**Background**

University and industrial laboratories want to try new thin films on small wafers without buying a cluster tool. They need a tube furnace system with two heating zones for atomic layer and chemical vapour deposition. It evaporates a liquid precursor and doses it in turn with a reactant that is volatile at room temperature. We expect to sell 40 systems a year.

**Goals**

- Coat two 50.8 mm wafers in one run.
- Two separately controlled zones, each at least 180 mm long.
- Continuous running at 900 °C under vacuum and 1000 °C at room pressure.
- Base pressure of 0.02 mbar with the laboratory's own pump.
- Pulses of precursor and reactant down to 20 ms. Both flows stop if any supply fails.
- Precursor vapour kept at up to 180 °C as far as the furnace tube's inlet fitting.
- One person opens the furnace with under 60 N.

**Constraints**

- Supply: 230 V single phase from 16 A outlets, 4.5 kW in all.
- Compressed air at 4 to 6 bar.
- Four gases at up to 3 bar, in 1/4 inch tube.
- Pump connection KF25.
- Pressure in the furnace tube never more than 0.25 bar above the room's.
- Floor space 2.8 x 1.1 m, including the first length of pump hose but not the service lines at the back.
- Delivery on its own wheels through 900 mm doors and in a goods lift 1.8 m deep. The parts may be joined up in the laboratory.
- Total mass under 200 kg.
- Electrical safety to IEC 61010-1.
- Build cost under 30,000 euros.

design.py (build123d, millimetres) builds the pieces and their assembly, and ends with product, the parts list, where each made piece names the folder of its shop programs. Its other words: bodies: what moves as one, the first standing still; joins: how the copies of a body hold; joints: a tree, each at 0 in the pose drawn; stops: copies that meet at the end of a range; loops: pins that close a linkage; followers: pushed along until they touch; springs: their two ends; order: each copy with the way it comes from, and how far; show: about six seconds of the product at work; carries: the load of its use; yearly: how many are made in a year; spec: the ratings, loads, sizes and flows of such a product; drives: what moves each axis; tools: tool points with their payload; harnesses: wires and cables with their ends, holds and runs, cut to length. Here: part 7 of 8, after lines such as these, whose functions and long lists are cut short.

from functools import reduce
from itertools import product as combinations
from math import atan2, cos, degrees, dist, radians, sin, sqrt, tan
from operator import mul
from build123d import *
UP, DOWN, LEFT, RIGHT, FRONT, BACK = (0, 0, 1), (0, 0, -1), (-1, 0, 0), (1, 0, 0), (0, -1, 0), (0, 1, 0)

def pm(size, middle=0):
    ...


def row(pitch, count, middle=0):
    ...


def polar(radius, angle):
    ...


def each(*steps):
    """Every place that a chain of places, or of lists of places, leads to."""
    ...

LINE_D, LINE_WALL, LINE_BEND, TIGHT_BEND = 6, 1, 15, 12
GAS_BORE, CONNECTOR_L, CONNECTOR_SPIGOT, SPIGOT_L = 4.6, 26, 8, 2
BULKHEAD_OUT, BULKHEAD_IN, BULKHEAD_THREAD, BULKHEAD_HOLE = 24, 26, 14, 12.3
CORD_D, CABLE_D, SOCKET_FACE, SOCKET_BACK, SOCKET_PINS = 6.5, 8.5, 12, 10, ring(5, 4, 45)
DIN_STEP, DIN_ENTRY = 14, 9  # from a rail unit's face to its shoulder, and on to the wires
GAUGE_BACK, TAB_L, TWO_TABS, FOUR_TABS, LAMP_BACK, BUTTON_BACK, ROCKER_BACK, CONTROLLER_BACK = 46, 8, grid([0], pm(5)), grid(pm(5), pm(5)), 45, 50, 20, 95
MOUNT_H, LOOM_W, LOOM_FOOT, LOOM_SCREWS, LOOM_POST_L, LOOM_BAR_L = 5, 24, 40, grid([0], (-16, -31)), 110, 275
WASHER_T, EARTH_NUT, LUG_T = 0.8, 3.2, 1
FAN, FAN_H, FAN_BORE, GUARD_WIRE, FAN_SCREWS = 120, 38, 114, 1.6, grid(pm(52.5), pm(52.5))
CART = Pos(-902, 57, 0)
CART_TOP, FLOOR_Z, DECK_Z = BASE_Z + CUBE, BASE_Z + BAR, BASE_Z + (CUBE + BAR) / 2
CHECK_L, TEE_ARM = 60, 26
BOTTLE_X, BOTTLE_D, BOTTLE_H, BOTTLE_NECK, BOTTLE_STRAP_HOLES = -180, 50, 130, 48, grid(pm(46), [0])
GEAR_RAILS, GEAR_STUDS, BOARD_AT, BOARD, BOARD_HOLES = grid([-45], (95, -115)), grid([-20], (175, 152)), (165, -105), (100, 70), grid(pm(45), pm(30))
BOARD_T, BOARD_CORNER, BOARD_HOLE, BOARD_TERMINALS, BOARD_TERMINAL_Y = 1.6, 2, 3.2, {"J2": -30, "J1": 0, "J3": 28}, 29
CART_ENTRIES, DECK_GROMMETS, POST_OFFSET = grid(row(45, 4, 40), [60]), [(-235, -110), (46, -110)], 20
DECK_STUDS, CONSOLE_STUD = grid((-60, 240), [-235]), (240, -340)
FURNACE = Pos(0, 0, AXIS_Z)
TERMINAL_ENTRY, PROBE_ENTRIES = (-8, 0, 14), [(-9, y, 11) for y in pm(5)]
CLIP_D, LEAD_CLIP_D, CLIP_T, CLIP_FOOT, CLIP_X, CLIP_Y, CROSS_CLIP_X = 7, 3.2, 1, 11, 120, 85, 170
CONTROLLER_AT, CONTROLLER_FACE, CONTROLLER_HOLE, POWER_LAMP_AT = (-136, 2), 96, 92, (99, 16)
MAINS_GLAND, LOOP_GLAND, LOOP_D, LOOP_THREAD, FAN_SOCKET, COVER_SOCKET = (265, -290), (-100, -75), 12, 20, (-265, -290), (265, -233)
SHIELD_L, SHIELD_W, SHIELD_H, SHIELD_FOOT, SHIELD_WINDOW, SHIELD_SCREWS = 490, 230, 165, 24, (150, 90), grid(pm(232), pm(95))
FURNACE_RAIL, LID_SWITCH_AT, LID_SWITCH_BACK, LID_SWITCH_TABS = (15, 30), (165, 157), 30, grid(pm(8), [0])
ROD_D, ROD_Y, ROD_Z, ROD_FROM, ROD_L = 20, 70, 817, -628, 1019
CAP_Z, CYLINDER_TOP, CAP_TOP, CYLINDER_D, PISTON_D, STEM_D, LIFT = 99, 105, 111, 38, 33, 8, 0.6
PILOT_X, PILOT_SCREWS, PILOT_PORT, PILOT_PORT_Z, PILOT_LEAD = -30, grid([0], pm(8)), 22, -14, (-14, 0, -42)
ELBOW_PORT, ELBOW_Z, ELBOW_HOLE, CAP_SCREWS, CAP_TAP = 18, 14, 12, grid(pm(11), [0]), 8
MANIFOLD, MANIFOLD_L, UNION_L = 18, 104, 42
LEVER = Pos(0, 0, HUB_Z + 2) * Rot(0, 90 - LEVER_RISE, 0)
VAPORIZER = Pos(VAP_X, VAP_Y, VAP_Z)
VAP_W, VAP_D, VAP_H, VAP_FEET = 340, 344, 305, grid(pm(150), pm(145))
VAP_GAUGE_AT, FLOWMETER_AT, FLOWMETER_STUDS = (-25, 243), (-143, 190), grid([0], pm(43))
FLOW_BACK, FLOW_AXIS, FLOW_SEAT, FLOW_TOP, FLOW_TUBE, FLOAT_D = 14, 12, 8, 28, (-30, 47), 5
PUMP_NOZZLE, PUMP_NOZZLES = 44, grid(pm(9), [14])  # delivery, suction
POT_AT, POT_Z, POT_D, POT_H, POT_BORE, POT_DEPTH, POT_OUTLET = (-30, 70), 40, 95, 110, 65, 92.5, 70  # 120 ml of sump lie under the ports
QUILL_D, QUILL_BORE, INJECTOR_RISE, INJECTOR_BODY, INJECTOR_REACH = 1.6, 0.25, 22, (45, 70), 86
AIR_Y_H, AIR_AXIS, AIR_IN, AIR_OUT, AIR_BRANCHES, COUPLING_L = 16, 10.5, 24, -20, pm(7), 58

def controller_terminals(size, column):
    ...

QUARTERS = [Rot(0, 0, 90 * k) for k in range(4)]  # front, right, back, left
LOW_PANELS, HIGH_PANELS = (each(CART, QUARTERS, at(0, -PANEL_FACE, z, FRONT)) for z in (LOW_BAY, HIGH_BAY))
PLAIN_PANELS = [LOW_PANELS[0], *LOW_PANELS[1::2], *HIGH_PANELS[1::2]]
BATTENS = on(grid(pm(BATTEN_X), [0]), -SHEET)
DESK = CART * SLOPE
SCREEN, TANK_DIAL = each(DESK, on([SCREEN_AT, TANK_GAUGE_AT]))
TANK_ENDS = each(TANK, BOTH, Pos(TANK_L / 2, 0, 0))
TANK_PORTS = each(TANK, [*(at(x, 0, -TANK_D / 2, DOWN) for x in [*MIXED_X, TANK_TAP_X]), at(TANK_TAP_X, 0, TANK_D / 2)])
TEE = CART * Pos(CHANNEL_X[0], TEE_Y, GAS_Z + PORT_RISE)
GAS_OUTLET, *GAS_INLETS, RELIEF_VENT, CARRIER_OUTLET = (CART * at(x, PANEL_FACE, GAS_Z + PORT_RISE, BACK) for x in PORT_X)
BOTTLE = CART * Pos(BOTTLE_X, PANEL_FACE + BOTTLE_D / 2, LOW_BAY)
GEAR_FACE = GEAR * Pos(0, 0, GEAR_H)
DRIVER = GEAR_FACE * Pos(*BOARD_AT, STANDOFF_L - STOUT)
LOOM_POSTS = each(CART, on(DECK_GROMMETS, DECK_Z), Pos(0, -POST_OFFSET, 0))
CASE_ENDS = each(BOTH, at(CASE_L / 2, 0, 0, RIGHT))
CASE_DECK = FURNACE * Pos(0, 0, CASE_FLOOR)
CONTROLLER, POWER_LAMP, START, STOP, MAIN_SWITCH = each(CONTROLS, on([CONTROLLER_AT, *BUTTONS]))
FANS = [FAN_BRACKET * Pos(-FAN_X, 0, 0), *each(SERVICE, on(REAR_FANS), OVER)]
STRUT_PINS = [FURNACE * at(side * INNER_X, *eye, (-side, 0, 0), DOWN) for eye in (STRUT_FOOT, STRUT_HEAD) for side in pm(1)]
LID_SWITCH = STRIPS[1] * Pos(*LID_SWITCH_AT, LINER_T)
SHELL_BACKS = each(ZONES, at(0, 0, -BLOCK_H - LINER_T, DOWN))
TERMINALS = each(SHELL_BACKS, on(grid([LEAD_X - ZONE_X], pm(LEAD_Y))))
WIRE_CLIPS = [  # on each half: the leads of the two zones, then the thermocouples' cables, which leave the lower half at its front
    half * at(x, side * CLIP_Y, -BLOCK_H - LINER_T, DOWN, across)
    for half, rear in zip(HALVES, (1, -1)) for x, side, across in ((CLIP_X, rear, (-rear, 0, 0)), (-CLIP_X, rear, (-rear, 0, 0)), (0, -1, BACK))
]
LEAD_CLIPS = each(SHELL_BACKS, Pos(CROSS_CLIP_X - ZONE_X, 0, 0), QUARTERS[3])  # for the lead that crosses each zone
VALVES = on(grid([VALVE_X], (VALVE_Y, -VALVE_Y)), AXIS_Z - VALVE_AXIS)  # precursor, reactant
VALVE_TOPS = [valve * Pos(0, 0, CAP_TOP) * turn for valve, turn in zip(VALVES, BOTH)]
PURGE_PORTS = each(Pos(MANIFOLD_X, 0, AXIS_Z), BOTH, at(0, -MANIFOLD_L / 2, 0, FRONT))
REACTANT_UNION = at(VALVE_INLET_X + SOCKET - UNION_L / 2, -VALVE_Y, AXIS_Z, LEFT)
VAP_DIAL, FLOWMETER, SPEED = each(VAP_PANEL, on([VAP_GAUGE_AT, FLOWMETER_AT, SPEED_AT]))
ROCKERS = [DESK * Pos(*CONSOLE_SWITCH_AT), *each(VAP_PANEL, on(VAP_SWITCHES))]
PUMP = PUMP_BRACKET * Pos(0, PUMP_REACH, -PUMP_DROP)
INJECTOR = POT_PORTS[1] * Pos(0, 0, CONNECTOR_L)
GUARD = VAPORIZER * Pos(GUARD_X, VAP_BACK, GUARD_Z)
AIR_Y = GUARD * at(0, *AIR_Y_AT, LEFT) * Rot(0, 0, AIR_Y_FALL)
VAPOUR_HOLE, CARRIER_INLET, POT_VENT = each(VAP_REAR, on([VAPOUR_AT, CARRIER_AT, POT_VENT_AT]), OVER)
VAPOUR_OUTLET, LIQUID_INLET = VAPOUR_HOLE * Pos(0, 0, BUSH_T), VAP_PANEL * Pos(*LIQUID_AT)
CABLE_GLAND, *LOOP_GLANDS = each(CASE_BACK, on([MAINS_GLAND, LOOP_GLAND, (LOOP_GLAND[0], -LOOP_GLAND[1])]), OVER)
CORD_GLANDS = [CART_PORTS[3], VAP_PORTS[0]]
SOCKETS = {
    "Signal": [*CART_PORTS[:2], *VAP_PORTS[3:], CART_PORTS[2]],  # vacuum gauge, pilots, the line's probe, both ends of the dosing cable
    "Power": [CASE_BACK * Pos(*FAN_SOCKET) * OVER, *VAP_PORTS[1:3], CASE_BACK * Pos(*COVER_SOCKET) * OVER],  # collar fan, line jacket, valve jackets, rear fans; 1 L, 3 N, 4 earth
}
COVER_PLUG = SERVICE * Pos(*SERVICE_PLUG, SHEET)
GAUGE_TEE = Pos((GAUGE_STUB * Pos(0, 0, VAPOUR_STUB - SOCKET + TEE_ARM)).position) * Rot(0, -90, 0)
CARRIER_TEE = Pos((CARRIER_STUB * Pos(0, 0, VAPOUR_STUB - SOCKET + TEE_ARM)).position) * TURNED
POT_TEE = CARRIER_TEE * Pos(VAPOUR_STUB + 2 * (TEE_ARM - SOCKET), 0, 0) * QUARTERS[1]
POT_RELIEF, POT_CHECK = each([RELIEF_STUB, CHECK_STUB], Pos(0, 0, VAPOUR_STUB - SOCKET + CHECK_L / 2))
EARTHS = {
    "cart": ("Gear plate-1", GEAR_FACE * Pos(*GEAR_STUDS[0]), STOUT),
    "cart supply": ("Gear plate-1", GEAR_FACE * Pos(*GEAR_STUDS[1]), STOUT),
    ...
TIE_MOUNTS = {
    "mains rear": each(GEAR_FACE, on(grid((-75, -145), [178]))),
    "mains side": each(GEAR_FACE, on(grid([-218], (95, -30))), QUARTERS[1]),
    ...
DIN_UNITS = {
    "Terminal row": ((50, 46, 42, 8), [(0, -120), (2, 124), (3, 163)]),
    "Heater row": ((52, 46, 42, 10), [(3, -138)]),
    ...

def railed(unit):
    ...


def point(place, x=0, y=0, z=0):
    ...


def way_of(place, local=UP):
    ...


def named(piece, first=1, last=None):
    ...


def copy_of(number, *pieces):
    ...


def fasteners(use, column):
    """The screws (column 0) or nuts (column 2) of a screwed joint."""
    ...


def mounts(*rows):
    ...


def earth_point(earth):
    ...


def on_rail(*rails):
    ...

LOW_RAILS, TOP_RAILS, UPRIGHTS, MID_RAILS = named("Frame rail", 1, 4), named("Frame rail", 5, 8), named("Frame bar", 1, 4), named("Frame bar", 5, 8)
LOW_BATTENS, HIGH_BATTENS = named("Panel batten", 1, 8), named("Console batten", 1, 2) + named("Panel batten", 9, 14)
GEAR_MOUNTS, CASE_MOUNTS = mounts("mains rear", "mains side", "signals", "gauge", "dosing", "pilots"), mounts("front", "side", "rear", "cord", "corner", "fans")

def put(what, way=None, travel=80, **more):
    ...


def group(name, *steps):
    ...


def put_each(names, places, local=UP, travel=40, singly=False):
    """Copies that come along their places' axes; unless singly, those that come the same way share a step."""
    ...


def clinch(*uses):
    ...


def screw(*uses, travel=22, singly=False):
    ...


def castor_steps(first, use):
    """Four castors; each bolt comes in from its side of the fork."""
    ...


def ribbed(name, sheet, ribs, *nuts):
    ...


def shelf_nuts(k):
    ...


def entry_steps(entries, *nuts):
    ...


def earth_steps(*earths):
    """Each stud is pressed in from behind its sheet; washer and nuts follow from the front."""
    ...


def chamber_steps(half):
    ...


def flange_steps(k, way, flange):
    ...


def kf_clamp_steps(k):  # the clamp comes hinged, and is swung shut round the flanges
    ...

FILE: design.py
def pulse_valve_steps(k):
    return group(
        f"pulse valve {k}",
        put(f"Pulse valve body-{k}"), put(f"Face seal male-{2 * k - 1}", RIGHT), put(f"Face seal male-{2 * k}", LEFT),
        put(f"Pulse valve seat-{k}", UP), put(copy_of(k, "Diaphragm", "Diaphragm rim"), UP), *(put(name, UP) for name in copy_of(k, "Bonnet", "Bonnet nut", "Air cylinder")),
        group(
            f"piston {k}",
            put(f"Pulse valve stem-{k}"), put(f"Stem O-ring-{2 * k - 1}", UP), put(f"Air piston-{k}", UP), put([f"Piston O-ring-{k}", f"Stem O-ring-{2 * k}"], UP),
        ),
        put(f"@piston {k}", UP),
        *(put(name, UP) for name in copy_of(k, "Closing spring", "Cylinder cap", "Pilot bracket")), *screw(f"pilot bracket {k}"), put(f"Air elbow-{k}", UP),
        put(f"Pilot valve-{k}", way_of(VALVE_TOPS[k - 1], LEFT)),
    )


STAND_STEPS = group(
    "stand",
    *(ribbed(f"tray {k}", sheet, named("Stand rib", 2 * k - 1, 2 * k), *shelf_nuts(k)) for k, sheet in enumerate([*named("Stand shelf", 1, 2), "Stand top-1"], 1)),
    put("@tray 1"), put(named("Pad web", 1, 4), DOWN), put(named("Stand castor pad", 1, 4), DOWN), put(named("Stand leg", 1, 4), UP), put("@tray 2", UP, 360), *screw("shelves"),
    put("@tray 3", UP), *screw("stand top"), *castor_steps(5, "stand castors"),
)
CASE_STEPS = group(
    "furnace case",
    put("Case floor-1"), put(named("Weld nut", 1, 4), UP), put("Case wall-1", UP), put("Case back-1", BACK), put(named("Ledge", 1, 2), UP),
    *put_each(named("Strut pin", 1, 2), STRUT_PINS), *clinch("furnace rail", "hangers", "service cover", "case collars", "case hinges", "keeper"),
    *(group(f"foot {k}", put(copy_of(k, "Levelling foot", "Foot stud")), put(f"Nut M8-{k}", UP)) for k in range(1, 5)), *(put(f"@foot {k}", DOWN) for k in range(1, 5)),
    *earth_steps("furnace"), put(CASE_MOUNTS, UP), put(mounts("wall"), BACK), put(mounts("lintel", "back"), FRONT), put("Long DIN rail-1", UP, 350), *screw("furnace rail"), put(on_rail(3), UP, 350),
    *entry_steps(["Cable gland-1", "Power socket-1", "Power socket-4"], 1, 9, 12), put("Loop gland-1", BACK), put("Loop gland nut-1", FRONT), put("Control plate-1", FRONT), put("Control bezel-1", FRONT),
    put(["Furnace controller-1", "Furnace display-1"], FRONT, 110), put("Lamp-1", FRONT),
    put(["Start switch-1", "Start button-1"], FRONT), put(["Stop switch-1", "Stop button-1"], FRONT), put(["Main switch-1", "Main switch knob-1"], FRONT),
    put(named("Ring nut", 1, 4), BACK, 60), *(group(f"shield leg {k}", put(f"Shield leg-{k}"), put(nut, FRONT, 10)) for k, nut in enumerate(fasteners("heat shield", 2), 1)),
    put("@shield leg 1", UP, 350), put("@shield leg 2", UP, 350), *screw("shield legs"), *put_each(named("Side grip", 1, 2), CASE_ENDS),
    put("Latch keeper-1", FRONT), *screw("keeper"),
    chamber_steps(0),
    group("switch strip", put("Air gap strip-2"), put(["Lid switch-1", "Lid switch plunger-1"], DOWN), put("Panel nut-14", UP)),
    put("@chamber 1", UP, 170), put("Air gap strip-1", UP), put("@switch strip", UP), *screw("case strips"),
    *put_each(named("Collar", 1, 2), CASE_ENDS), *screw("case collars"), put(named("Collar insert", 1, 2), UP),
    *(group(f"rail {k}", put(f"Rail rod-{k}"), *(put(f"Rod support-{j + k}", way, 400) for j, way in ((0, LEFT), (6, LEFT), (4, LEFT), (2, RIGHT)))) for k in (1, 2)),
    put(named("Rail spacer", 1, 8), DOWN), put("@rail 1", DOWN), put("@rail 2", DOWN), *screw("hangers"),
    group("post", put("Post base-1"), put("Post-1", UP), put(named("Inlet gusset", 1, 2), UP, 260)),
    put("@post", LEFT, 200), *clinch("post"), *screw("post base", travel=70, singly=True),
    put(named("Outlet upright", 1, 2), RIGHT), *screw("uprights"), put("Outlet saddle-1", RIGHT), *screw("saddle"),
)
TUBE_STEPS = group(
    "tube",
    put("Quartz tube-1"), group("boat", put("Wafer boat-1"), put(named("Wafer", 1, 2), UP)),
    *(group(f"plug {k}", put(f"Tube plug-{k}"), put(f"Plug eye-{k}", in_place="threaded")) for k in (1, 2)),
    put("@plug 2", LEFT, 400), put("@boat", RIGHT, 540), put("@plug 1", RIGHT, 240),
    group("inlet flange", put("Inlet flange-1"), put("Face seal male-5", LEFT)),
    group("outlet flange", put("Outlet flange-1"), put("Outlet pipe-1", RIGHT), put("Gauge stem-1", UP)),
    *flange_steps(1, LEFT, "@inlet flange"), *flange_steps(2, RIGHT, "@outlet flange"), *screw("flanges", singly=True),
    group("arm", put("Flange cradle-1"), put("Valve arm-1", LEFT), *earth_steps("arm"), put("Wire clip-7", BACK), *screw("jacket clip")),
    put("@arm", LEFT), *screw("cradle"),
)
LID_STEPS = group(
    "furnace lid",
    put("Lid wall-1"), put("Lid back-1", BACK), put(named("Ledge", 3, 4), DOWN), put(named("Ledge", 5, 6), UP), *put_each(named("Strut pin", 3, 4), STRUT_PINS),
    *clinch("fan bracket", "lid collars", "lid hinges", "latch"), put(named("Handle bush", 1, 2), FRONT), put("Lid handle-1", FRONT), *screw("handle", travel=60), put("Loop gland-2", BACK), put("Loop gland nut-2", FRONT), *earth_steps("lid", "lid top"),
    chamber_steps(1), put("@chamber 2", DOWN, 170), put(named("Air gap strip", 3, 4), DOWN), *screw("lid strips"),
    put("Fan bracket-1", LEFT), *screw("fan bracket"), put(copy_of(1, "Fan frame", "Fan rotor"), UP, 120), *screw("collar fan"), put("Fan guard-1", UP), *screw("fan guard"),
    *put_each(named("Collar", 3, 4), CASE_ENDS), *screw("lid collars"), put(named("Collar insert", 3, 4), DOWN),
)
BALL_VALVE_STEPS = group(
    "ball valve",
    put("Ball valve body-1"), put("Stop pin-1", UP), put("Seat O-ring-1", RIGHT), put("Ball seat-1", RIGHT), put("Valve ball-1", RIGHT),
    group("ball valve end", put("Ball valve end-1"), put(["Seat O-ring-2", "Body O-ring-1"], LEFT), put("Ball seat-2", LEFT)), put("@ball valve end", RIGHT),
    group("ball stem", put("Ball stem-1"), put("Stem O-ring-5", DOWN)), put("@ball stem", UP), put("Stem gland-1", UP),
    put("Lever hub-1", UP), put("Set screw-9", FRONT), put("Valve lever-1", way_of(LEVER)), put("Lever knob-1", way_of(LEVER)),
)
VAPORIZER_STEPS = group(
    "vaporizer",
    put("Vaporizer chassis-1"), *clinch("vaporizer feet", "vaporizer rail"), put(named("Rubber foot", 1, 4), DOWN), *screw("vaporizer feet"), *earth_steps("vaporizer", "pump supply", "line", "valves"),
    put("Thermal bush-1", BACK), put("Thermal bush-2", FRONT), put([*named("Bulkhead union", 2, 3), "Bulkhead union-6"], BACK), put([*named("Panel nut", 6, 7), "Panel nut-19"], FRONT, 30),
    *entry_steps(["Cord gland-2", *named("Signal socket", 3, 4), *named("Power socket", 2, 3)], 3, 6, 7, 10, 11),
    put("Vapour riser-1", FRONT, 30),
    group(
        "pot",
        put("Vaporizer pot-1"), put("Tube connector-7", LEFT), put("Flash cone-1", UP, POT_H),
        put([*named("Pot leg", 1, 3), *named("Cartridge heater", 1, 3), "Pot probe-1", "Thermal cut-out-1"], DOWN), *screw("pot earth"),
        group("pot lid", put("Pot lid-1"), put("Tube connector-8", UP), put("Tube connector-9", FRONT), put("Feed liner-1", DOWN), put("Liner nut-1", DOWN), put("Feed cooler-1", UP)),
        put("Pot O-ring-1", UP), put("@pot lid", UP), *screw("pot lid"), put("Pot sleeve-1", UP, 240), put("Pot cap-1", FRONT), put("Pot cap-2", BACK),
    ),
    put("@pot", path=[[20, 0, 0], [0, 0, 320]]), *screw("pot legs"), put("Riser jacket-1", in_place="wound"), put([*mounts("probe"), "Drip tray-1"], UP), put(mounts("riser", "entry"), FRONT, 15),
    put("DIN rail-3", UP, 320), *screw("vaporizer rail"), put(on_rail(2), UP, 60), put("Loom bar-1", UP, 150), *screw("loom bar"),
    put("Injection valve-1", UP), put("Vapour stub-5", FRONT), put("Relief tee-3", FRONT), put("Vapour stub-4", LEFT), put("Relief tee-2", LEFT), put("Vapour stub-6", FRONT), put("Pot relief valve-1", FRONT),
    group(
        "vaporizer panel",
        put("Vaporizer panel-1"), *clinch("vaporizer gauge", "bezel foot"), *earth_steps("panel"), put(mounts("pump", "speed"), BACK),
        put(copy_of(1, "Vaporizer gauge", "Vaporizer gauge dial", "Vaporizer gauge pointer", "Vaporizer gauge window"), FRONT), *screw("vaporizer gauge"),
        put([*named("Lamp", 2, 3), "Bulkhead union-4"], FRONT), put(copy_of(1, "Flowmeter", "Flowmeter knob", "Flowmeter float"), FRONT), put("Speed control-1", BACK),
        put([*named("Ring nut", 5, 6), "Panel nut-8", *named("Panel nut", 16, 17)], BACK), put("Panel nut-15", FRONT), put("Speed knob-1", FRONT),
        *(put(copy_of(k, "Heat controller", "Heat display"), FRONT, 110) for k in (1, 2)), *(put(copy_of(k, "Rocker switch", "Rocker"), FRONT) for k in (2, 3)),
        group("pump", put("Pump bracket-1"), *clinch("pump bracket", "pump"), put(["Metering pump-1", "Pump rotor-1"], UP, 110), *screw("pump")),
        put("@pump", BACK, 120), *screw("pump bracket"), put("Vapour stub-2", BACK), put("Union tee-2", BACK), put("Pressure switch-1", LEFT), put("Vapour stub-3", BACK), put("Pot check valve-1", BACK),
    ),
    put("@vaporizer panel", FRONT, 170), *screw("vaporizer panel"),
    put("Vapour stub-1", BACK), put(["Vapour valve-1", "Vapour valve knob-1"], BACK),
    group("hood", put("Vaporizer hood-1"), *clinch("hood", "bezel head")), put("@hood", UP, 310), *screw("hood"),
    put("Vaporizer bezel-1", FRONT), *screw("bezel foot", "bezel head"),
)
CART_STEPS = group(
    "cart",
    put("Cart floor-1"), *put_each(LOW_RAILS, QUARTERS, FRONT), put(named("Cart castor pad", 1, 4), DOWN), put(UPRIGHTS, UP),
    *put_each(MID_RAILS, QUARTERS, FRONT), put("Gas deck-1", UP, 300), *(put(rail, UP) for rail in TOP_RAILS),
    *put_each(LOW_BATTENS + HIGH_BATTENS, each(LOW_PANELS + HIGH_PANELS, BATTENS)), put(named("Top batten", 1, 2), UP),
    *castor_steps(1, "cart castors"), *earth_steps("frame", "deck"), put(named("Grommet", 1, 2), UP, 20), put(named("Loom post", 1, 2) + mounts("deck side", "deck"), UP, 20), *screw("loom posts", travel=60, singly=True),
    group(
        "control gear",
        put("Gear plate-1"), *clinch("cart rails"), put(named("Standoff", 1, 4), DOWN), *earth_steps("cart", "cart supply"), put(named("DIN rail", 1, 2) + GEAR_MOUNTS, UP), *screw("cart rails"),
        put([*on_rail(0, 1), "Driver board-1"], UP), *screw("driver board"),
    ),
    put("@control gear", path=[[0, 0, 5], [0, -570, 0]]), *screw("gear plate"),
    group(
        "console",
        put("Console-1"), put("Left cheek-1", LEFT), put("Right cheek-1", RIGHT), *clinch("tank gauge"), *earth_steps("console"),
        put(named("Gas valve", 1, 5), BACK, 130), put(named("Panel nut", 9, 13), FRONT), put(named("Gas valve knob", 1, 5), FRONT),  # only the knobs come off, not their spindles
        put(named("Tank tube", 1, 4), path=[[16, 0, 0], [0, 100, 0]]),
        put(["Touch screen-1", "Screen glass-1"], way_of(DESK)), put(copy_of(1, "Rocker switch", "Rocker"), way_of(DESK)),
        put(copy_of(1, "Tank gauge", "Tank gauge dial", "Tank gauge pointer", "Tank gauge window"), way_of(DESK)), *screw("tank gauge"),
    ),
    put("@console", FRONT, 130), *screw("console", travel=60, singly=True), put("Carrier tube-1", path=[[16, 0, 0], [0, 700, 0]]),
    group("tank", put("Tank shell-1"), *put_each(named("Tube connector", 1, 6), TANK_PORTS), *put_each(named("Tank end", 1, 2), TANK_ENDS, RIGHT), put("Drain plug-1", DOWN)),
    put("@tank", UP, 300), *screw("tank", travel=40, singly=True), put(["Outlet tube-1", *named("Channel tube", 1, 4)], BACK, 670),
    *(group(f"flow {k}", put(f"Controller bridge-{k}"), put(f"Flow controller-{k}", UP), put(fasteners("flow controllers", 0)[2 * k - 2 : 2 * k], DOWN)) for k in range(1, 5)),
    *(put(f"@flow {k}", BACK, 320) for k in range(1, 5)), *screw("bridge"),
    put(named("Link tube", 1, 4), BACK, 200), put(named("Check valve", 1, 4), BACK, 200), put(named("Inlet tube", 1, 4), BACK, 200),
    group("relief branch", put("Relief tee-1"), put("Relief tube-1", RIGHT), put(["Outlet stub-1", "Relief valve-1"], BACK), put("Inlet tube-5", BACK)), put("@relief branch", BACK, 220),
    group(
        "gas panel",
        put("Gas panel-1"), put([*(f"Bulkhead union-{k}" for k in (1, 5, 7)), *named("Gas inlet", 1, 4)], BACK), put([*named("Panel nut", 1, 5), "Panel nut-18", "Panel nut-20"], FRONT),
    ),
    put("@gas panel", BACK), *screw("gas panel"), put("Link tube-5", BACK), put("Union tee-1", BACK),
    group(
        "power panel",
        put("Power panel-1"), *clinch("bottle strap"), *entry_steps(["Cord gland-1", *named("Signal socket", 1, 2), "Signal socket-5"], 2, 4, 5, 8),
        put("Reactant bottle-1", BACK), put("Bottle strap-1", BACK), *screw("bottle strap"),
    ),
    put("@power panel", BACK), *screw("power panel"),
    *put_each(named("Cart panel", 1, 5), PLAIN_PANELS), *screw("plain panels"), ribbed("cart top", "Cart top-1", named("Cart rib", 1, 2)), put("@cart top", UP), *screw("cart top"),
    VAPORIZER_STEPS, put("@vaporizer", UP), put("Hex key-1", UP, 10),
)
FURNACE_STEPS = group(
    "furnace",
    STAND_STEPS, put("@stand"), CASE_STEPS, put("@furnace case", UP), TUBE_STEPS, put("@tube", UP, 220), *screw("post", "outlet flange"),
    LID_STEPS, put("@furnace lid", UP),
    *(put(copy_of(k, "Case hinge leaf", "Lid hinge leaf"), BACK) for k in (1, 2)), *screw("case hinges", "lid hinges"),
    *(put(copy_of(k, "Gas strut tube", "Gas strut rod"), path=[[inward, 0, 0], [0, 0, 350]]) for k, inward in ((1, 15), (2, -15))),
    put(named("E-clip", 1, 4), UP, 10), group("top cover", put("Top cover-1"), *clinch("cover earth"), *earth_steps("top cover")), put("@top cover", UP), *screw("top cover", "cover earth"),
    put(copy_of(1, "Latch base", "Latch lever", "Latch loop"), path=[[0, 0, -3], [0, -40, 0]]), *screw("latch"),
    group("service cover", put("Service cover-1"), *earth_steps("cover"), *entry_steps(["Power plug-1"], 13), *(put(copy_of(k, "Fan frame", "Fan rotor"), FRONT) for k in (2, 3)), *screw("rear fans")),
    put("Heat shield-1", BACK, 320), *screw("heat shield"), put("@service cover", BACK), *screw("service cover"),
    group(
        "manifold",
        put("Inlet manifold-1"), put("Tube connector-10", FRONT), put("Tube connector-11", BACK), put("Feed tube-1", RIGHT),
        *(group(f"gland {k}", put(f"Face seal gland-{k}"), put(f"Face seal nut-{k}", way)) for k, way in ((1, RIGHT), (3, RIGHT), (5, LEFT))),
        put("@gland 1", LEFT), put("@gland 3", LEFT), put("@gland 5", RIGHT), *put_each(named("Purge restrictor", 1, 2), PURGE_PORTS),
        put(["Face seal gasket-1", "Face seal gasket-3"], LEFT), put("Face seal gasket-5", RIGHT),
    ),
    put("@manifold", LEFT, 220), put(named("Valve pad", 1, 2), UP),
    pulse_valve_steps(1), put("@pulse valve 1", LEFT), pulse_valve_steps(2), put("@pulse valve 2", LEFT), *screw("pulse valves", "pilots"),
    group("vapour line", put("Face seal gland-2"), put("Face seal nut-2", LEFT), put("Vapour line-1", LEFT), put("Face seal gasket-2", RIGHT)),
    put("@vapour line", LEFT),
    *(put(name, LEFT, 45) for name in (*copy_of(4, "Face seal gasket", "Face seal gland", "Face seal nut"), "Tube union-1")),
    put("Valve jacket-1", BACK), put("Valve jacket front-1", path=[[0, -21, 0], [0, 0, 160]]), put("Feed jacket-1", in_place="wound"),
    put(["Vent valve-1", "Vent handle-1"], UP), put(copy_of(1, "Vacuum gauge", "Gauge head", "Gauge nut"), UP), put("Gauge plug-1", UP),
    *(group(f"KF seal {k}", put(f"Centring ring-{k}"), put(f"KF O-ring-{k}", RIGHT)) for k in (1, 2)),
    put("@KF seal 1", RIGHT), BALL_VALVE_STEPS, put("@ball valve", RIGHT), *kf_clamp_steps(1),
    put("@KF seal 2", RIGHT), put("Vacuum hose-1", RIGHT), *kf_clamp_steps(2), put("Loading hook-1", RIGHT, 540),
)
ORDER = [
    CART_STEPS, put("@cart"), FURNACE_STEPS, put("@furnace", BACK, 1100), put("Line jacket-1", in_place="wound"),
    group("guard", put("Outlet guard-1"), *clinch("air y piece")), put("@guard", LEFT), *screw("outlet guard"),
    put("Air Y piece-1", LEFT), *screw("air y piece"), put("Air coupling-1", way_of(AIR_Y, RIGHT)),
]


# ---------------------------------------------------------------- Hoses and cables


def end(copy, place, spot, out=UP, by="fitting", **more):
    return {"on": copy, "by": by, "at": point(place, *spot), "out": way_of(place, out), **more}


def open_end(spot, out):
    return {"by": "open", "at": spot, "out": out}


def poles(copy, place, spots, out, by="ferrule", **more):
    """The terminals of a unit, numbered from 1."""
    return {"on": copy, "by": by, "out": way_of(place, out), "pins": {str(k): point(place, *spot) for k, spot in enumerate(spots, 1)}, **more}


def terminals(unit, number, side, **more):
    """The screw terminals along one side of a rail unit."""
    (width, height, depth, count, *_), place = DIN_UNITS[unit][0], railed(unit)[number - 1]
    return poles(f"{unit}-{number}", place, [(x, side * height / 2, depth - DIN_STEP - DIN_ENTRY) for x in row(width / count, count)], (0, side, 0), **more)


def terminal_plug(unit, **more):
    """A plug-in terminal block in the rear side of a rail unit."""
    _, height, depth, count = DIN_UNITS[unit][0]
    return end(f"{unit}-1", railed(unit)[0], (0, height / 2, depth - DIN_STEP - DIN_ENTRY), BACK, f"pluggable 5.08 {count}", row=RIGHT, **more)


def both_sides(**units):
    """Side a of a rail unit faces the front, in the vaporizer the right, unless it is turned. Supplies and solid-state relays take the mains on side b."""
    return {f"{name} {letter}": terminals(*unit, side) for name, unit in units.items() for letter, side in zip("ab", pm(1))}


def behind(copy, place, back, spots, by="ferrule", **more):
    return poles(copy, place, [(x, y, -back) for x, y in spots], DOWN, by, **more)


def controller_column(copy, place, size, column, **more):
    return behind(copy, place, CONTROLLER_BACK, controller_terminals(size, column), **more)


def earth_lug(earth, out):
    face = EARTHS[earth][1]
    return end(earth_point(earth)[0], face, (0, 0, WASHER_T + EARTH_NUT), out, "ring M4", row=way_of(face))


def socket(kind, number):
    return end(f"{kind} socket-{number}", SOCKETS[kind][number - 1], (0, 0, SOCKET_FACE), by={"Signal": "M12 4", "Power": "M12 power 4"}[kind], keyed="labelled")


def socket_cups(kind, number):
    return behind(f"{kind} socket-{number}", SOCKETS[kind][number - 1], SOCKET_BACK, SOCKET_PINS, "solder")


def rod_tie(x, d, angle=0):
    y, z = polar((ROD_D + d) / 2 + 0.1, angle)
    return {"tie": "Rail rod-2", "at": (x, ROD_Y + y, ROD_Z + z), "along": LEFT}


def taped(copy, spot, along):
    return {"by": "tape", "on": copy, "at": spot, "along": along}


def guard_tape(y):
    return taped("Outlet guard-1", point(GUARD, -LINE_D / 2 - 0.1, y, 20), (0, -0.55, 0.85))


def hold(place, spot, along, **by):
    """A clamp or tie; with neither, a loose breakout."""
    return {**by, "at": point(place, *spot), "along": way_of(place, along)}


def ties(d, *rows):
    """Ties for a bundle of the given size, on rows of mounts."""
    return {f"{name} {k}": hold(place, (0, 0, MOUNT_H + d / 2), RIGHT, tie=mount) for name in rows for k, (mount, place) in enumerate(zip(mounts(name), TIE_MOUNTS[name]), 1)}


def clip(number):
    return hold(WIRE_CLIPS[number - 1], (0, 0, CLIP_D / 2 + CLIP_T), RIGHT, by=f"Wire clip-{number}")


def lead_clips(*zones):
    return {f"cross {k}": hold(LEAD_CLIPS[k - 1], (0, 0, LEAD_CLIP_D / 2 + CLIP_T), RIGHT, by=f"Lead clip-{k}") for k in zones}


def coil_run(number, to):
    """From a lead terminal to its zone's clip at the rear; one at the front is clipped on the way too."""
    return [f"coil {number}", *[f"cross {(number + 1) // 2}"] * (TERMINALS[number - 1].position.Y < 0), to]


def gland(copy, place, **more):
    return hold(place, (0, 0, 12), UP, by=copy, **more)


def via(place, *spots):
    return [point(place, *spot) for spot in spots]


def sleeved(*runs):
    return [{"via": run, "cover": "white sleeve"} for run in runs]


def line(name, kind, first, last, *way, **more):
    """One hose or cable between two ends: its lengths, holds and the points that it is led through."""
    return harness(name, {"a": first, "b": last}, more.pop("holds", {}), [["a", *way, "b"]], cables=[{**kind, "from": "a", "to": "b"}], **more)


def cable(kind, d, *cores, ends=()):
    return {"kind": kind, "d": d, **dict(zip(("from", "to"), ends)), **({"cores": [[net, str(a), str(b), *rest] for net, a, b, *rest in cores]} if cores else {})}


def cord(size, d, amps):
    return cable(f"grey 3x{size} mains cable", d, ("Mains L", 1, 7, "brown", amps), ("Mains N", 2, 8, "blue", amps), ("PE", 3, 6, "green-yellow"))


def probe_pair(net, first, *ends):
    return cable("green 2x0.22 screened glass-braided thermocouple cable type K", 3.4, (f"{net} +", 1, first, "green", 0.001), (f"{net} -", 2, first + 1, "white", 0.001), ends=ends)


def wires(size, colour, amps, *links):
    """Single wires of one size, each written as 'net: end.pin, end.pin'."""
    returns = {"N": "blue", "PE": "green-yellow", "0V": "black", "-": "black"}
    nets = [link.split(": ") for link in links]
    return [[net, *pins.split(", "), f"{size} {returns.get(net.split()[-1], colour)}", amps * (net != "PE")] for net, pins in nets]


def leaving(stop, toward):
    """Where the free length starts at an end or hold, and its way from there."""
    if "out" in stop:
        return Vector(stop["at"]) + Vector(stop["out"]) * STAND_OFF.get(stop["by"].split()[0], 0), Vector(stop["out"])
    way = Vector(stop["along"]).normalized()
    return Vector(stop["at"]), way if way.dot(Vector(toward) - Vector(stop["at"])) > 0 else -way


def cut_to_length(way, stops):
    """A stretch without a length is cut for a smooth curve through its points."""
    marks, cut = [k for k, item in enumerate(way) if isinstance(item, str)], way[:1]
    for first, last in zip(marks, marks[1:]):
        between, a, b = way[first + 1 : last], stops[way[first]], stops[way[last]]
        if not between or not isinstance(between[0], int):
            (start, out), (finish, back) = leaving(a, [*between, b["at"]][0]), leaving(b, [a["at"], *between][-1])
            if not between and out.dot(back) > 0.9:
                between = [(start + finish) / 2 + out * (BRANCH + abs((finish - start).dot(out)) / 3)]
            curve = Spline(start, *map(Vector, between), finish, tangents=[out, -back], tangent_scalars=[1.4, 1.4])
            count = 0 if curve.length < (finish - start).length + 1 else len(between) + 3
            shares = row((1 - min(2 * LEAD_IN / curve.length, 0.5)) / (count - 1), count, 0.5)
            between = [round(curve.length) + 1, *([round(v, 1) for v in curve @ share] for share in shares)]
        cut += [*between, way[last]]
    return cut


def harness(name, ends, holds, runs, wires=(), cables=(), **more):
    """Each end keeps the terminals that are used."""
    used = {pin for wire in wires for pin in wire[1:3]} | {f"{lead[side]}.{core[k]}" for lead in cables for core in lead.get("cores", []) for k, side in ((1, "from"), (2, "to"))}
    runs, ends = [run if isinstance(run, dict) else {"via": run} for run in runs], dict(ends)
    for key, stop in ends.items():
        if "pins" in stop:
            pins = {pin: spot for pin, spot in stop["pins"].items() if f"{key}.{pin}" in used}
            ends[key] = {**stop, "pins": pins, "at": [round((min(values) + max(values)) / 2, 3) for values in zip(*pins.values())]}
    runs = [{**run, "via": cut_to_length(run["via"], ends | holds)} for run in runs]
    return {"name": name, "ends": ends, "holds": holds, "runs": runs, "wires": list(wires), "cables": list(cables), **more}


def earth_link(name, earth, out, stop, pin, *way, **more):
    """A green-yellow wire from an earth stud to one terminal."""
    return harness(name, {"stud": earth_lug(earth, out), "b": stop}, {}, [["stud", *way, "b"]], wires(more.pop("size", "1 mm2"), "green-yellow", 0, f"PE: stud.1, b.{pin}"), **more)


def ties_between(start, finish, outs, holds, trunks):
    """The row of ties that takes a wire nearest to both of its ends, without turning back or going round behind a unit."""
    rows, found = [way[j:k] for trunk in trunks for way in (trunk, trunk[::-1]) for k in range(len(way) + 1) for j in range(k)], {}
    for names in rows:
        spots = [start, *(Vector(holds[name]["at"]) for name in names), finish]
        steps = [[(b - a).dot(Vector(holds[name]["along"])) for a, b in zip(near, near[1:])] for name, near in ((names[0], spots[:3]), (names[-1], spots[-3:]))]
        branches = spots[1] - start, spots[-2] - finish
        if all(min(pair) > BRANCH or max(pair) < -BRANCH for pair in steps) and all(branch.dot(out) > -5 * BRANCH and branch.length < 2 * LINK_REACH for branch, out in zip(branches, outs)):
            found[sum(branch.length for branch in branches)] = names
    return found[min(found)] if found else []

def loom(name, ends, holds, trunks, wires, led=(), **more):
    """Single wires tied along trunks, each turning in the way that it goes on; between neighbours they go direct. led: points that an end's wires pass first."""
    led = {stop: [] for stop in ends} | dict(led)
    chains = [[item for item in trunk if isinstance(item, str)] for trunk in trunks]
    stretches = {frozenset(pair): trunk[trunk.index(pair[0]) : trunk.index(pair[1]) + 1] for trunk, chain in zip(trunks, chains) for pair in zip(chain, chain[1:])}
    branches, runs, tied, direct = {}, {}, [], {}
    for net, *pins, size, amps in wires:
        (a, pin_a), (b, pin_b) = (pin.split(".") for pin in pins)
        outs = [Vector(ends[stop]["out"]) for stop in (a, b)]
        mouths = [Vector(ends[stop].get("at") or ends[stop]["pins"][pin]) + out * BRANCH for stop, pin, out in zip((a, b), (pin_a, pin_b), outs)]
        start, finish = (Vector([mouth, *led[stop]][-1]) for mouth, stop in zip(mouths, (a, b)))
        way = [] if outs[0] == outs[1] and (finish - start).length < LINK_REACH else ties_between(start, finish, outs, holds, chains)
        if not way:
            direct.setdefault(tuple(sorted((a, b))), []).append([net, *pins, size, amps])
            continue
        first, last = (f"{stop} at {tie}" if "pins" in ends[stop] else stop for stop, tie in ((a, way[0]), (b, way[-1])))
        branches |= {first: ends[a], last: ends[b]}
        runs |= {frozenset(pair): stretches[frozenset(pair)] for pair in zip(way, way[1:])} | {first: [first, *led[a], way[0]], last: [last, *led[b], way[-1]]}
        tied.append([net, f"{first}.{pin_a}", f"{last}.{pin_b}", size, amps])
    links = [harness(f"{name}, {a} to {b}", {a: ends[a], b: ends[b]}, {}, [[a, *led[a], *led[b][::-1], b]], short, **more) for (a, b), short in direct.items()]
    return [harness(name, branches, holds, [{"via": run, "cover": "ties"} if len(run) > 2 else run for run in runs.values()], tied, **more), *links]


STAND_OFF = {"ferrule": 5, "screw": 2, "ring": 11, "spade": 12, "pluggable": 10, "D-sub": 34}  # the stiff length of each kind of end
BRANCH, LEAD_IN, LINK_REACH = 18, 14, 100  # the room that a branch takes to turn off its trunk; how far from a stop it is first led; the longest direct link
AIR_HOSE = GAS_HOSE = cable("white PTFE hose 6x4", LINE_D)  # the air hoses too, which lie on the hot pulse valves
PILOTS = each(VALVE_TOPS, Pos(PILOT_X, 0, 0))
AIR_OUTLETS = [end("Air Y piece-1", AIR_Y, (AIR_OUT, y, AIR_AXIS), LEFT) for y in AIR_BRANCHES]
PILOT_INLETS = [end(f"Pilot valve-{k}", pilot, (-PILOT_PORT, 0, PILOT_PORT_Z), LEFT) for k, pilot in enumerate(PILOTS, 1)]
FLOWMETER_PORTS = [end("Flowmeter-1", FLOWMETER, (*spot, -FLOW_BACK), DOWN) for spot in FLOWMETER_STUDS]
PUMP_PORTS = [end("Metering pump-1", PUMP, (x, PUMP_NOZZLE, z), BACK) for x, z in PUMP_NOZZLES]
HOSES = [
    line(
        "Air supply", cable("blue PU hose 10x6.5", 10), end("Air coupling-1", AIR_Y, (AIR_IN + COUPLING_L, 0, AIR_AXIS), RIGHT), open_end((-1110, 830, 610), (0.12, -0.9, 0.4)), 551,
        (-1070, 485, 800), (-1080, 620, 710),
    ),
    line("Precursor air", AIR_HOSE, AIR_OUTLETS[0], PILOT_INLETS[0], 495, (-1078, 245, 1015), (-1025, 200, 1075), (-960, 155, 1150), (-915, 90, 1215)),
    line(
        "Reactant air", AIR_HOSE, AIR_OUTLETS[1], PILOT_INLETS[1], 550, (-1078, 230, 1010), (-1025, 190, 1070), (-960, 145, 1145), (-915, 75, 1215), (-850, 20, 1275), "tape", 135, (-715, 0, 1280),
        holds={"tape": taped("Air cylinder-1", point(VALVES[0], 0, -CYLINDER_D / 2 - 3, CAP_Z), RIGHT)},
    ),
    *(
        line(
            f"Pilot air {k}", cable("grey PTFE hose 4x2.5", 4), end(f"Pilot valve-{k}", top, (PILOT_X, PILOT_PORT, PILOT_PORT_Z), BACK),
            end(f"Air elbow-{k}", top, (0, ELBOW_PORT, ELBOW_Z), BACK), 80, point(top, PILOT_X / 2, 46),
        )
        for k, top in enumerate(VALVE_TOPS, 1)
    ),
    line(
        "Reactant purge", GAS_HOSE, end("Union tee-1", TEE, (0, 0, TEE_ARM)), end("Tube connector-10", PURGE_PORTS[0], (0, 0, CONNECTOR_L)),
        (-1090, 452, 720), (-1082, 408, 872), "guard", 295, (-1065, 270, 1040), (-1065, 170, 1030), "hood", 470, (-935, -50, 1060), (-850, -105, 1105), (-770, -135, 1150), (-720, -125, 1190),
        holds={"guard": guard_tape(75), "hood": taped("Vaporizer hood-1", point(VAPORIZER, -160, -15, VAP_H + LINE_D / 2 + 0.1), (0.45, -0.9, 0))},
    ),
    line(
        "Precursor purge", GAS_HOSE, end("Union tee-1", TEE, (-TEE_ARM, 0, 0), LEFT), end("Tube connector-11", PURGE_PORTS[1], (0, 0, CONNECTOR_L)),
        (-1150, 445, 610), (-1115, 435, 750), (-1085, 385, 885), "guard", (-1035, 300, 1005), (-925, 285, 1055), (-800, 230, 1130), (-715, 150, 1188),
        holds={"guard": guard_tape(62)},
    ),
    line(
        "Carrier gas", GAS_HOSE, end("Bulkhead union-7", CARRIER_OUTLET, (0, 0, BULKHEAD_OUT)), end("Bulkhead union-3", CARRIER_INLET, (0, 0, BULKHEAD_OUT)),
        (-960, 430, 600), (-1020, 420, 705), (-1033, 365, 775),
    ),
    *(  # both reliefs blow off to the laboratory's exhaust duct
        line(name, GAS_HOSE, end(copy, place, (0, 0, BULKHEAD_OUT)), open_end((place.position.X, 560, 200), (0, -0.2, 1)), *way)
        for name, copy, place, *way in (
            ("Tube exhaust", "Bulkhead union-5", RELIEF_VENT, (-1035, 460, 525), (-1035, 520, 380)),
            ("Pot exhaust", "Bulkhead union-6", POT_VENT, (-995, 400, 742), (-995, 480, 650), (-995, 530, 400)),
        )
    ),
    line(
        "Reactant vapour", GAS_HOSE, end("Reactant bottle-1", BOTTLE, (0, 0, BOTTLE_H / 2 + BOTTLE_NECK)), end("Tube union-1", REACTANT_UNION, (0, 0, UNION_L / 2)), 612,
        (-1060, 395, 460), (-1055, 440, 700), (-1055, 415, 865), "guard", 525, (-1030, 260, 1045), (-995, 130, 1115), (-970, 20, 1160), (-945, -30, 1190),
        holds={"guard": guard_tape(88)},
    ),
    line("Liquid feed", GAS_HOSE, end("Bulkhead union-4", LIQUID_INLET, (0, 0, BULKHEAD_OUT)), open_end((-990, -150, 938), (-0.2, 0.85, 0.45)), 61),
    line(
        "Tank gauge hose", GAS_HOSE, end("Tube connector-6", TANK_PORTS[5], (0, 0, CONNECTOR_L)), end("Tank gauge-1", TANK_DIAL, (0, 0, -GAUGE_BACK), DOWN),
        *via(CART, (40, -190, 662), (-120, -175, 650), (-182, -170, 580), (-182, -235, 540)), after="@tank",
    ),
    *(
        line(name, GAS_HOSE, first, last, *via(VAPORIZER, *way), after="@vaporizer panel")
        for name, first, last, *way in (
            ("Flowmeter feed", end("Bulkhead union-3", CARRIER_INLET, (0, 0, -BULKHEAD_IN), DOWN), FLOWMETER_PORTS[0], (-153, 70, 82), (-150, -60, 135)),
            ("Carrier feed", end("Pot check valve-1", POT_CHECK, (0, 0, CHECK_L / 2)), end("Relief tee-2", POT_TEE, (0, -TEE_ARM, 0), FRONT), (-152, -32, 205)),
            (
                "Pot relief", end("Pot relief valve-1", POT_RELIEF, (0, 0, CHECK_L / 2)), end("Bulkhead union-6", POT_VENT, (0, 0, -BULKHEAD_IN), DOWN),
                (-120, -132, 184), (-146, -98, 174), (-132, -20, 120), (-118, 65, 52),
            ),
            ("Pot gauge hose", end("Union tee-2", GAUGE_TEE, (-TEE_ARM, 0, 0), LEFT), end("Relief tee-3", CARRIER_TEE, (0, TEE_ARM, 0), BACK)),
            ("Pump suction", end("Bulkhead union-4", LIQUID_INLET, (0, 0, -BULKHEAD_IN), DOWN), PUMP_PORTS[1], (-84, -104, 216), (-66, -62, 172), (-38, -28, 152)),
        )
    ),
    line(
        "Pump delivery", cable("white PTFE hose 1.6x0.5", QUILL_D), PUMP_PORTS[0], end("Injection valve-1", INJECTOR, (0, -INJECTOR_REACH, INJECTOR_RISE), FRONT),
        *via(VAPORIZER, (-14, -52, 182), (-16, -48, 232)), after="@vaporizer panel",
    ),
]

# Supplies: 230 V single phase by three cords: furnace 13.5 A, vaporizer 3.4 A, cart 0.5 A; 24 V 2.5 A in the cart and in the vaporizer.
# Each cord ends on a terminal row: 1, 2 L; 3, 4 N; 5, 6 earth; 7, 8 the cord's L and N. Terminals of one net are bridged.

# Furnace: main switch, 16 A breaker, contactor, one solid-state relay to each zone of 1.5 kW, whose lower and upper coils lie in series.
#   A 6 A breaker feeds controller, limit relay, lamp, all three fans and the contactor's coil. Start latches the contactor; stop, lid switch and
#   limit relay drop it. The lower thermocouples go to the controller, the upper ones to the limit relay.
#   Heater row: 1, 2 earth; 3, 4 N; 5, 7 and 6, 8 the zones' middles, bridged in one shaft each; 9, 10 the zones' feeds.
#   What is connected once the chamber is in goes by hand, into lever clamps or on a plug, and no wire crosses the heat shield's way out.
#   The service cover is unplugged from outside, and comes away with its fans and their earth.
HOT_WIRE = "1.5 mm2 mica glass-braided"  # nickel-clad, for 450 C: the chamber shells reach 250 C
COIL_ENDS = {f"coil {k}": end(f"Lead terminal-{k}", place, TERMINAL_ENTRY, LEFT, "ferrule") for k, place in enumerate(TERMINALS, 1)}
PROBE_ENDS = {f"probe {k}": poles(f"Thermocouple-{k}", place, PROBE_ENTRIES, LEFT, "screw") for k, place in enumerate(SHELL_BACKS, 1)}
LOWERED, HINGED = {"after": "@chamber 1"}, {"after": "Lid hinge leaf-2"}
FURNACE_WIRING = [
    line(
        "Furnace cord", cord(2.5, CABLE_D, 13.5), open_end((240, 430, 820), (0, -0.8, 0.6)), terminals("Terminal row", 3, 1), "gland", "cord 1",
        holds={"gland": gland("Cable gland-1", CABLE_GLAND), **ties(CABLE_D, "cord")}, after="Gland nut-1",
    ),
    *loom(
        "Furnace loom",
        {
            **both_sides(mains=("Terminal row", 3), breaker=("Heater breaker", 1), fuse=("Circuit breaker", 3), control=("Distribution row", 4), contactor=("Contactor", 1)),
            **both_sides(right=("Solid-state relay", 1), left=("Solid-state relay", 2)),
            **dict.fromkeys(("earth", "returns", "zones"), terminals("Heater row", 1, -1)), "fan": socket_cups("Power", 1), "limit": terminals("Limit relay", 1, -1), "stud": earth_lug("furnace", BACK),
            "controller": controller_column("Furnace controller-1", CONTROLLER, CONTROLLER_FACE, -1), "lamp": behind("Lamp-1", POWER_LAMP, LAMP_BACK, TWO_TABS, "spade 4.8"),
            "start": behind("Start switch-1", START, BUTTON_BACK, TWO_TABS, "spade 4.8"), "stop": behind("Stop switch-1", STOP, BUTTON_BACK, TWO_TABS, "spade 4.8"),
            "switch": behind("Main switch-1", MAIN_SWITCH, BUTTON_BACK, FOUR_TABS, "spade 6.3"), "lid": behind("Lid switch-1", LID_SWITCH, LID_SWITCH_BACK, LID_SWITCH_TABS, "spade 4.8"),
        },
        {**ties(14, "front"), **ties(11, "side", "rear"), **ties(5, "wall", "corner")},
        [[*list(ties(0, "rear"))[::-1], "side 1", *ties(0, "front")], list(ties(0, "wall", "corner", "front"))],
        [
            *wires(
                "2.5 mm2", "brown", 13.5, "Mains L: mains a.7, switch.1", "Mains N: mains a.8, switch.3", "L: switch.2, mains a.1", "N: switch.4, mains a.3",
                "L: mains b.1, breaker b.1", "N: mains b.3, breaker b.2", "Fused L: breaker a.1, contactor a.1", "Fused N: breaker a.2, contactor a.2",
                "Heater N: contactor b.2, returns.3", "PE: mains a.6, stud.1", "PE: mains a.5, earth.2",
            ),
            *wires("2.5 mm2", "brown", 6.5, "Heater L: contactor b.1, right b.2", "Heater L: contactor b.1, left b.2", "Zone 1: right b.1, zones.9", "Zone 2: left b.1, zones.10"),
            *wires("2.5 mm2", "brown", 0.4, "L: mains b.2, fuse b.1", "N: mains b.4, fuse b.2"),
            *wires(
                "0.75 mm2", "red", 0.4, "Control L: fuse a.1, control a.5", "Control N: fuse a.2, control a.6", "Control L: control a.1, controller.1", "Control N: control a.7, controller.2",
                "Control L: control a.2, limit.1", "Control N: control a.8, limit.2", "Control L: control a.3, lamp.1", "Control N: control a.9, lamp.2",
            ),
            *wires(
                "0.75 mm2", "red", 0.1, "Ready: stop.2, contactor a.4", "Ready: contactor a.4, start.1", "Latched: start.2, contactor b.4",
                "Latched: contactor b.4, limit.3", "Coil: limit.4, contactor a.5", "Control N: contactor b.5, control b.10",
                "Control L: control b.3, fan.1", "Control N: control b.8, fan.3", "PE: returns.1, fan.4",
            ),
            *wires("0.75 mm2 silicone", "red", 0.1, "Control L: control a.4, lid.1", "Lid shut: lid.2, stop.1"),
            *wires(
                "0.5 mm2 600 V", "violet", 0.02, "Drive 1 +: controller.3, right a.1", "Drive 1 -: controller.4, right a.2", "Drive 2 +: controller.5, left a.1", "Drive 2 -: controller.6, left a.2",
            ),
        ],
        {"lid": via(FURNACE, (-110, -160, -105)), "returns": via(CASE_DECK, (-165, -32, 18))},
        after="Ring nut-4",
    ),
    harness(
        "Heater leads",
        {**dict(list(COIL_ENDS.items())[:4]), "heaters": terminals("Heater row", 1, 1, **LOWERED)},
        {
            "clip 1": clip(1), "clip 2": clip(2), **lead_clips(1, 2), **{name: ties(8, name)[f"{name} 1"] | LOWERED for name in ("lintel", "back")},
            "leg": hold(CASE_DECK, (5.5 - SHIELD_L / 2, 100, 75), DOWN, tie="Shield leg-2", **LOWERED),
        },
        [
            *(coil_run(k, f"clip {(k + 1) // 2}") for k in range(1, 5)), *([f"clip {k}", *via(FURNACE, (x, 115, -139), (-105, 163, -128)), "lintel"] for k, x in ((1, 0), (2, -80))),
            {"via": ["lintel", *via(FURNACE, (-225, 172, -128)), "back", "leg", *via(CASE_DECK, (-205, 102, 40), (-140, 100, 32)), "heaters"], "cover": "ties"},
        ],
        wires(HOT_WIRE, "white", 6.5, "Zone 1: heaters.9, coil 1.1", "Middle 1: coil 2.1, heaters.7", "Zone 2: heaters.10, coil 3.1", "Middle 2: coil 4.1, heaters.8"),
        after="Set screw-4",
    ),
    harness(
        "Zone probes",
        {**dict(list(PROBE_ENDS.items())[:2]), "controller": end("Furnace controller-1", CONTROLLER, (CONTROLLER_FACE / 3, 0, -CONTROLLER_BACK), DOWN, "pluggable 5.08 4", row=UP, **LOWERED)},
        {"clip": clip(3)},
        [["probe 1", "clip"], ["probe 2", "clip", *via(FURNACE, (-4, -128, -142), (-12, -150, -175), (-25, -122, -210), (-42, -72, -223), (-75, -45, -225)), "controller"]],
        cables=[probe_pair(f"Probe {k}", 2 * k - 1, f"probe {k}", "controller") for k in (1, 2)], after="Set screw-4",
    ),
    harness(
        "Lid loop",
        {
            **dict(list(COIL_ENDS.items())[4:]), **dict(list(PROBE_ENDS.items())[2:]), "stud": earth_lug("lid", BACK),
            "heaters": terminals("Heater row", 1, 1, **HINGED), "limit": terminal_plug("Limit relay", **HINGED),
        },
        {
            **{f"clip {k}": clip(k) for k in (4, 5, 6)}, **lead_clips(3, 4),
            "top": hold(FURNACE, (LOOP_GLAND[0], 146, 112), UP), "back": ties(LOOP_D, "back")["back 2"] | HINGED, "fork": hold(FURNACE, (-205, 130, -238), (0.9, -0.35, -0.25)),
            "lid": gland("Loop gland-2", LOOP_GLANDS[1]), "case": gland("Loop gland-1", LOOP_GLANDS[0], **HINGED),
        },
        [
            *(coil_run(k, f"clip {(k + 3) // 2}") for k in range(5, 9)), ["probe 3", "clip 6"], ["probe 4", "clip 6"],
            *([start, *via(FURNACE, spot), "top"] for start, spot in (("clip 4", (-20, 135, 150)), ("clip 5", (-75, 120, 145)), ("clip 6", (-35, 130, 142)), ("stud", (-120, 165, 140)))),
            {"via": ["top", "lid", *via(FURNACE, (LOOP_GLAND[0], 300, 0)), "case", *via(FURNACE, (-135, 146, -80), (-240, 163, -102)), "back", "fork"], "cover": "sleeve"},
            ["fork", "heaters"], ["fork", "limit"],
        ],
        wires(HOT_WIRE, "white", 6.5, "Middle 1: heaters.5, coil 5.1", "Heater N: coil 6.1, heaters.3", "Middle 2: heaters.6, coil 7.1", "Heater N: coil 8.1, heaters.4", "PE: heaters.2, stud.1"),
        [probe_pair(f"Probe {k}", 2 * k - 5, f"probe {k}", "limit") for k in (3, 4)],
        after="@chamber 2",
    ),
    harness(
        "Rear fan feed",
        {"socket": socket_cups("Power", 4), "control": terminals("Distribution row", 4, 1), "earth": terminals("Terminal row", 3, 1)},
        {"fork": hold(CASE_DECK, (195, 130, 48), (-0.7, -0.3, -0.65)), **ties(5, "fans")},
        [{"via": ["socket", "fork"], "cover": "ties"}, ["fork", "fans 1", "control"], ["fork", "earth"]],
        wires("0.75 mm2", "red", 0.2, "Control L: control.5, socket.1", "Control N: control.6, socket.3", "PE: earth.5, socket.4"), after="Ring nut-4",
    ),
    harness(
        "Rear fan leads",
        {
            **{f"fan {k}": end(f"Fan frame-{k}", FANS[k - 1], (way * (FAN / 2 - 1), 0, FAN_H / 2), (way, 0, 0), "lead") for k, way in ((2, 1), (3, -1))},
            "plug": behind("Power plug-1", COVER_PLUG, SOCKET_BACK, SOCKET_PINS, "solder"), "stud": earth_lug("cover", BACK),
        },
        {"fork": hold(COVER_PLUG, (0, 18, -24), BACK)},
        [["plug", "fork", "stud"], ["fork", "fan 2"], ["fork", "fan 3"]],
        [*(wire for k in (2, 3) for wire in wires("0.5 mm2", "brown", 0.1, f"Control L: plug.1, fan {k}.1", f"Control N: plug.3, fan {k}.2")), *wires("0.75 mm2", "green-yellow", 0, "PE: plug.4, stud.1")],
        after="Fan frame-3",
    ),
    earth_link("Top cover earth", "lid top", BACK, earth_lug("top cover", FRONT), 1, *via(FURNACE, (-250, 168, 118), (-215, 150, 135), (-235, 150, 165)), size=HOT_WIRE, after="@top cover"),
]

# Cart: 6 A breaker, rocker, 24 V supply; PLC, screen, analogue module (four flow controllers, vacuum gauge), driver board (two pilots).
#   Before each precursor pulse the PLC runs the pump and the carrier's flow controller for one dose; it stops the cycles while the vaporizer's ready loop is open.
BOARD_ENDS = {
    ref: {"board": "Driver board-1", "ref": ref, "by": "ferrule", "at": point(DRIVER, x, BOARD[1] / 2, 5), "out": BACK} for ref, x in BOARD_TERMINALS.items()
}
DOSING = [("+24V", "brown"), ("Dose ready", "white"), ("Dose return", "blue"), ("Dose", "black")]


def dosing_cable(first):
    """From a dosing socket to a row of terminals."""
    return cable("white 4x0.25 PTFE cable", 3.5, *((net, k + 1, first + k, colour, 0.01) for k, (net, colour) in enumerate(DOSING)))


CART_WIRING = [
    line(
        "Cart cord", cord(1, CORD_D, 0.5), open_end((-960, 470, 60), UP), terminals("Terminal row", 1, 1), (-995, 450, 260), "gland",
        holds={"gland": gland("Cord gland-1", CORD_GLANDS[0])}, after="@power panel",
    ),
    *loom(
        "Cart mains loom",
        {
            **both_sides(mains=("Terminal row", 1), breaker=("Circuit breaker", 1)), "supply": terminals("Power supply", 1, 1), "stud": earth_lug("cart", LEFT),
            "rocker": behind("Rocker switch-1", ROCKERS[0], ROCKER_BACK, FOUR_TABS, "spade 6.3"), "frame": earth_lug("frame", LEFT),
        },
        {**ties(9, "mains rear", "mains side"), **ties(7, "deck side", "deck"), "post": hold(LOOM_POSTS[0], (0, 3.5, 35), UP, tie="Loom post-1")},
        [[*ties(0, "mains rear", "mains side"), *via(LOOM_POSTS[0], (0, POST_OFFSET, -20)), "post", *via(LOOM_POSTS[0], (22, 12, 68), (38, -15, 52)), *ties(0, "deck side", "deck")]],
        [
            *wires("1 mm2", "brown", 0.5, "Mains L: mains a.7, breaker a.1", "Mains N: mains a.8, breaker a.2", "PE: mains b.5, stud.1", "PE: mains a.5, frame.1"),
            *wires(
                "0.75 mm2", "brown", 0.5, "Fused L: breaker b.1, rocker.1", "Fused N: breaker b.2, rocker.3", "L: rocker.2, mains b.1", "N: rocker.4, mains b.3",
                "L: mains a.1, supply.1", "N: mains a.3, supply.2",
            ),
        ],
        {"rocker": via(CART, (218, -262, 490)), "fan": via(GEAR_FACE, (-45, 200, 80))},
        after="@power panel",
    ),
    earth_link("Cart supply earth", "cart supply", LEFT, terminals("Power supply", 1, 1), 3, *via(GEAR_FACE, (-52, 165, 45)), after="Driver board-1"),
    earth_link("Console earth", "deck", FRONT, earth_lug("console", BACK), 1, *via(CART, (CONSOLE_STUD[0], -288, DECK_Z + 25)), after="@console"),
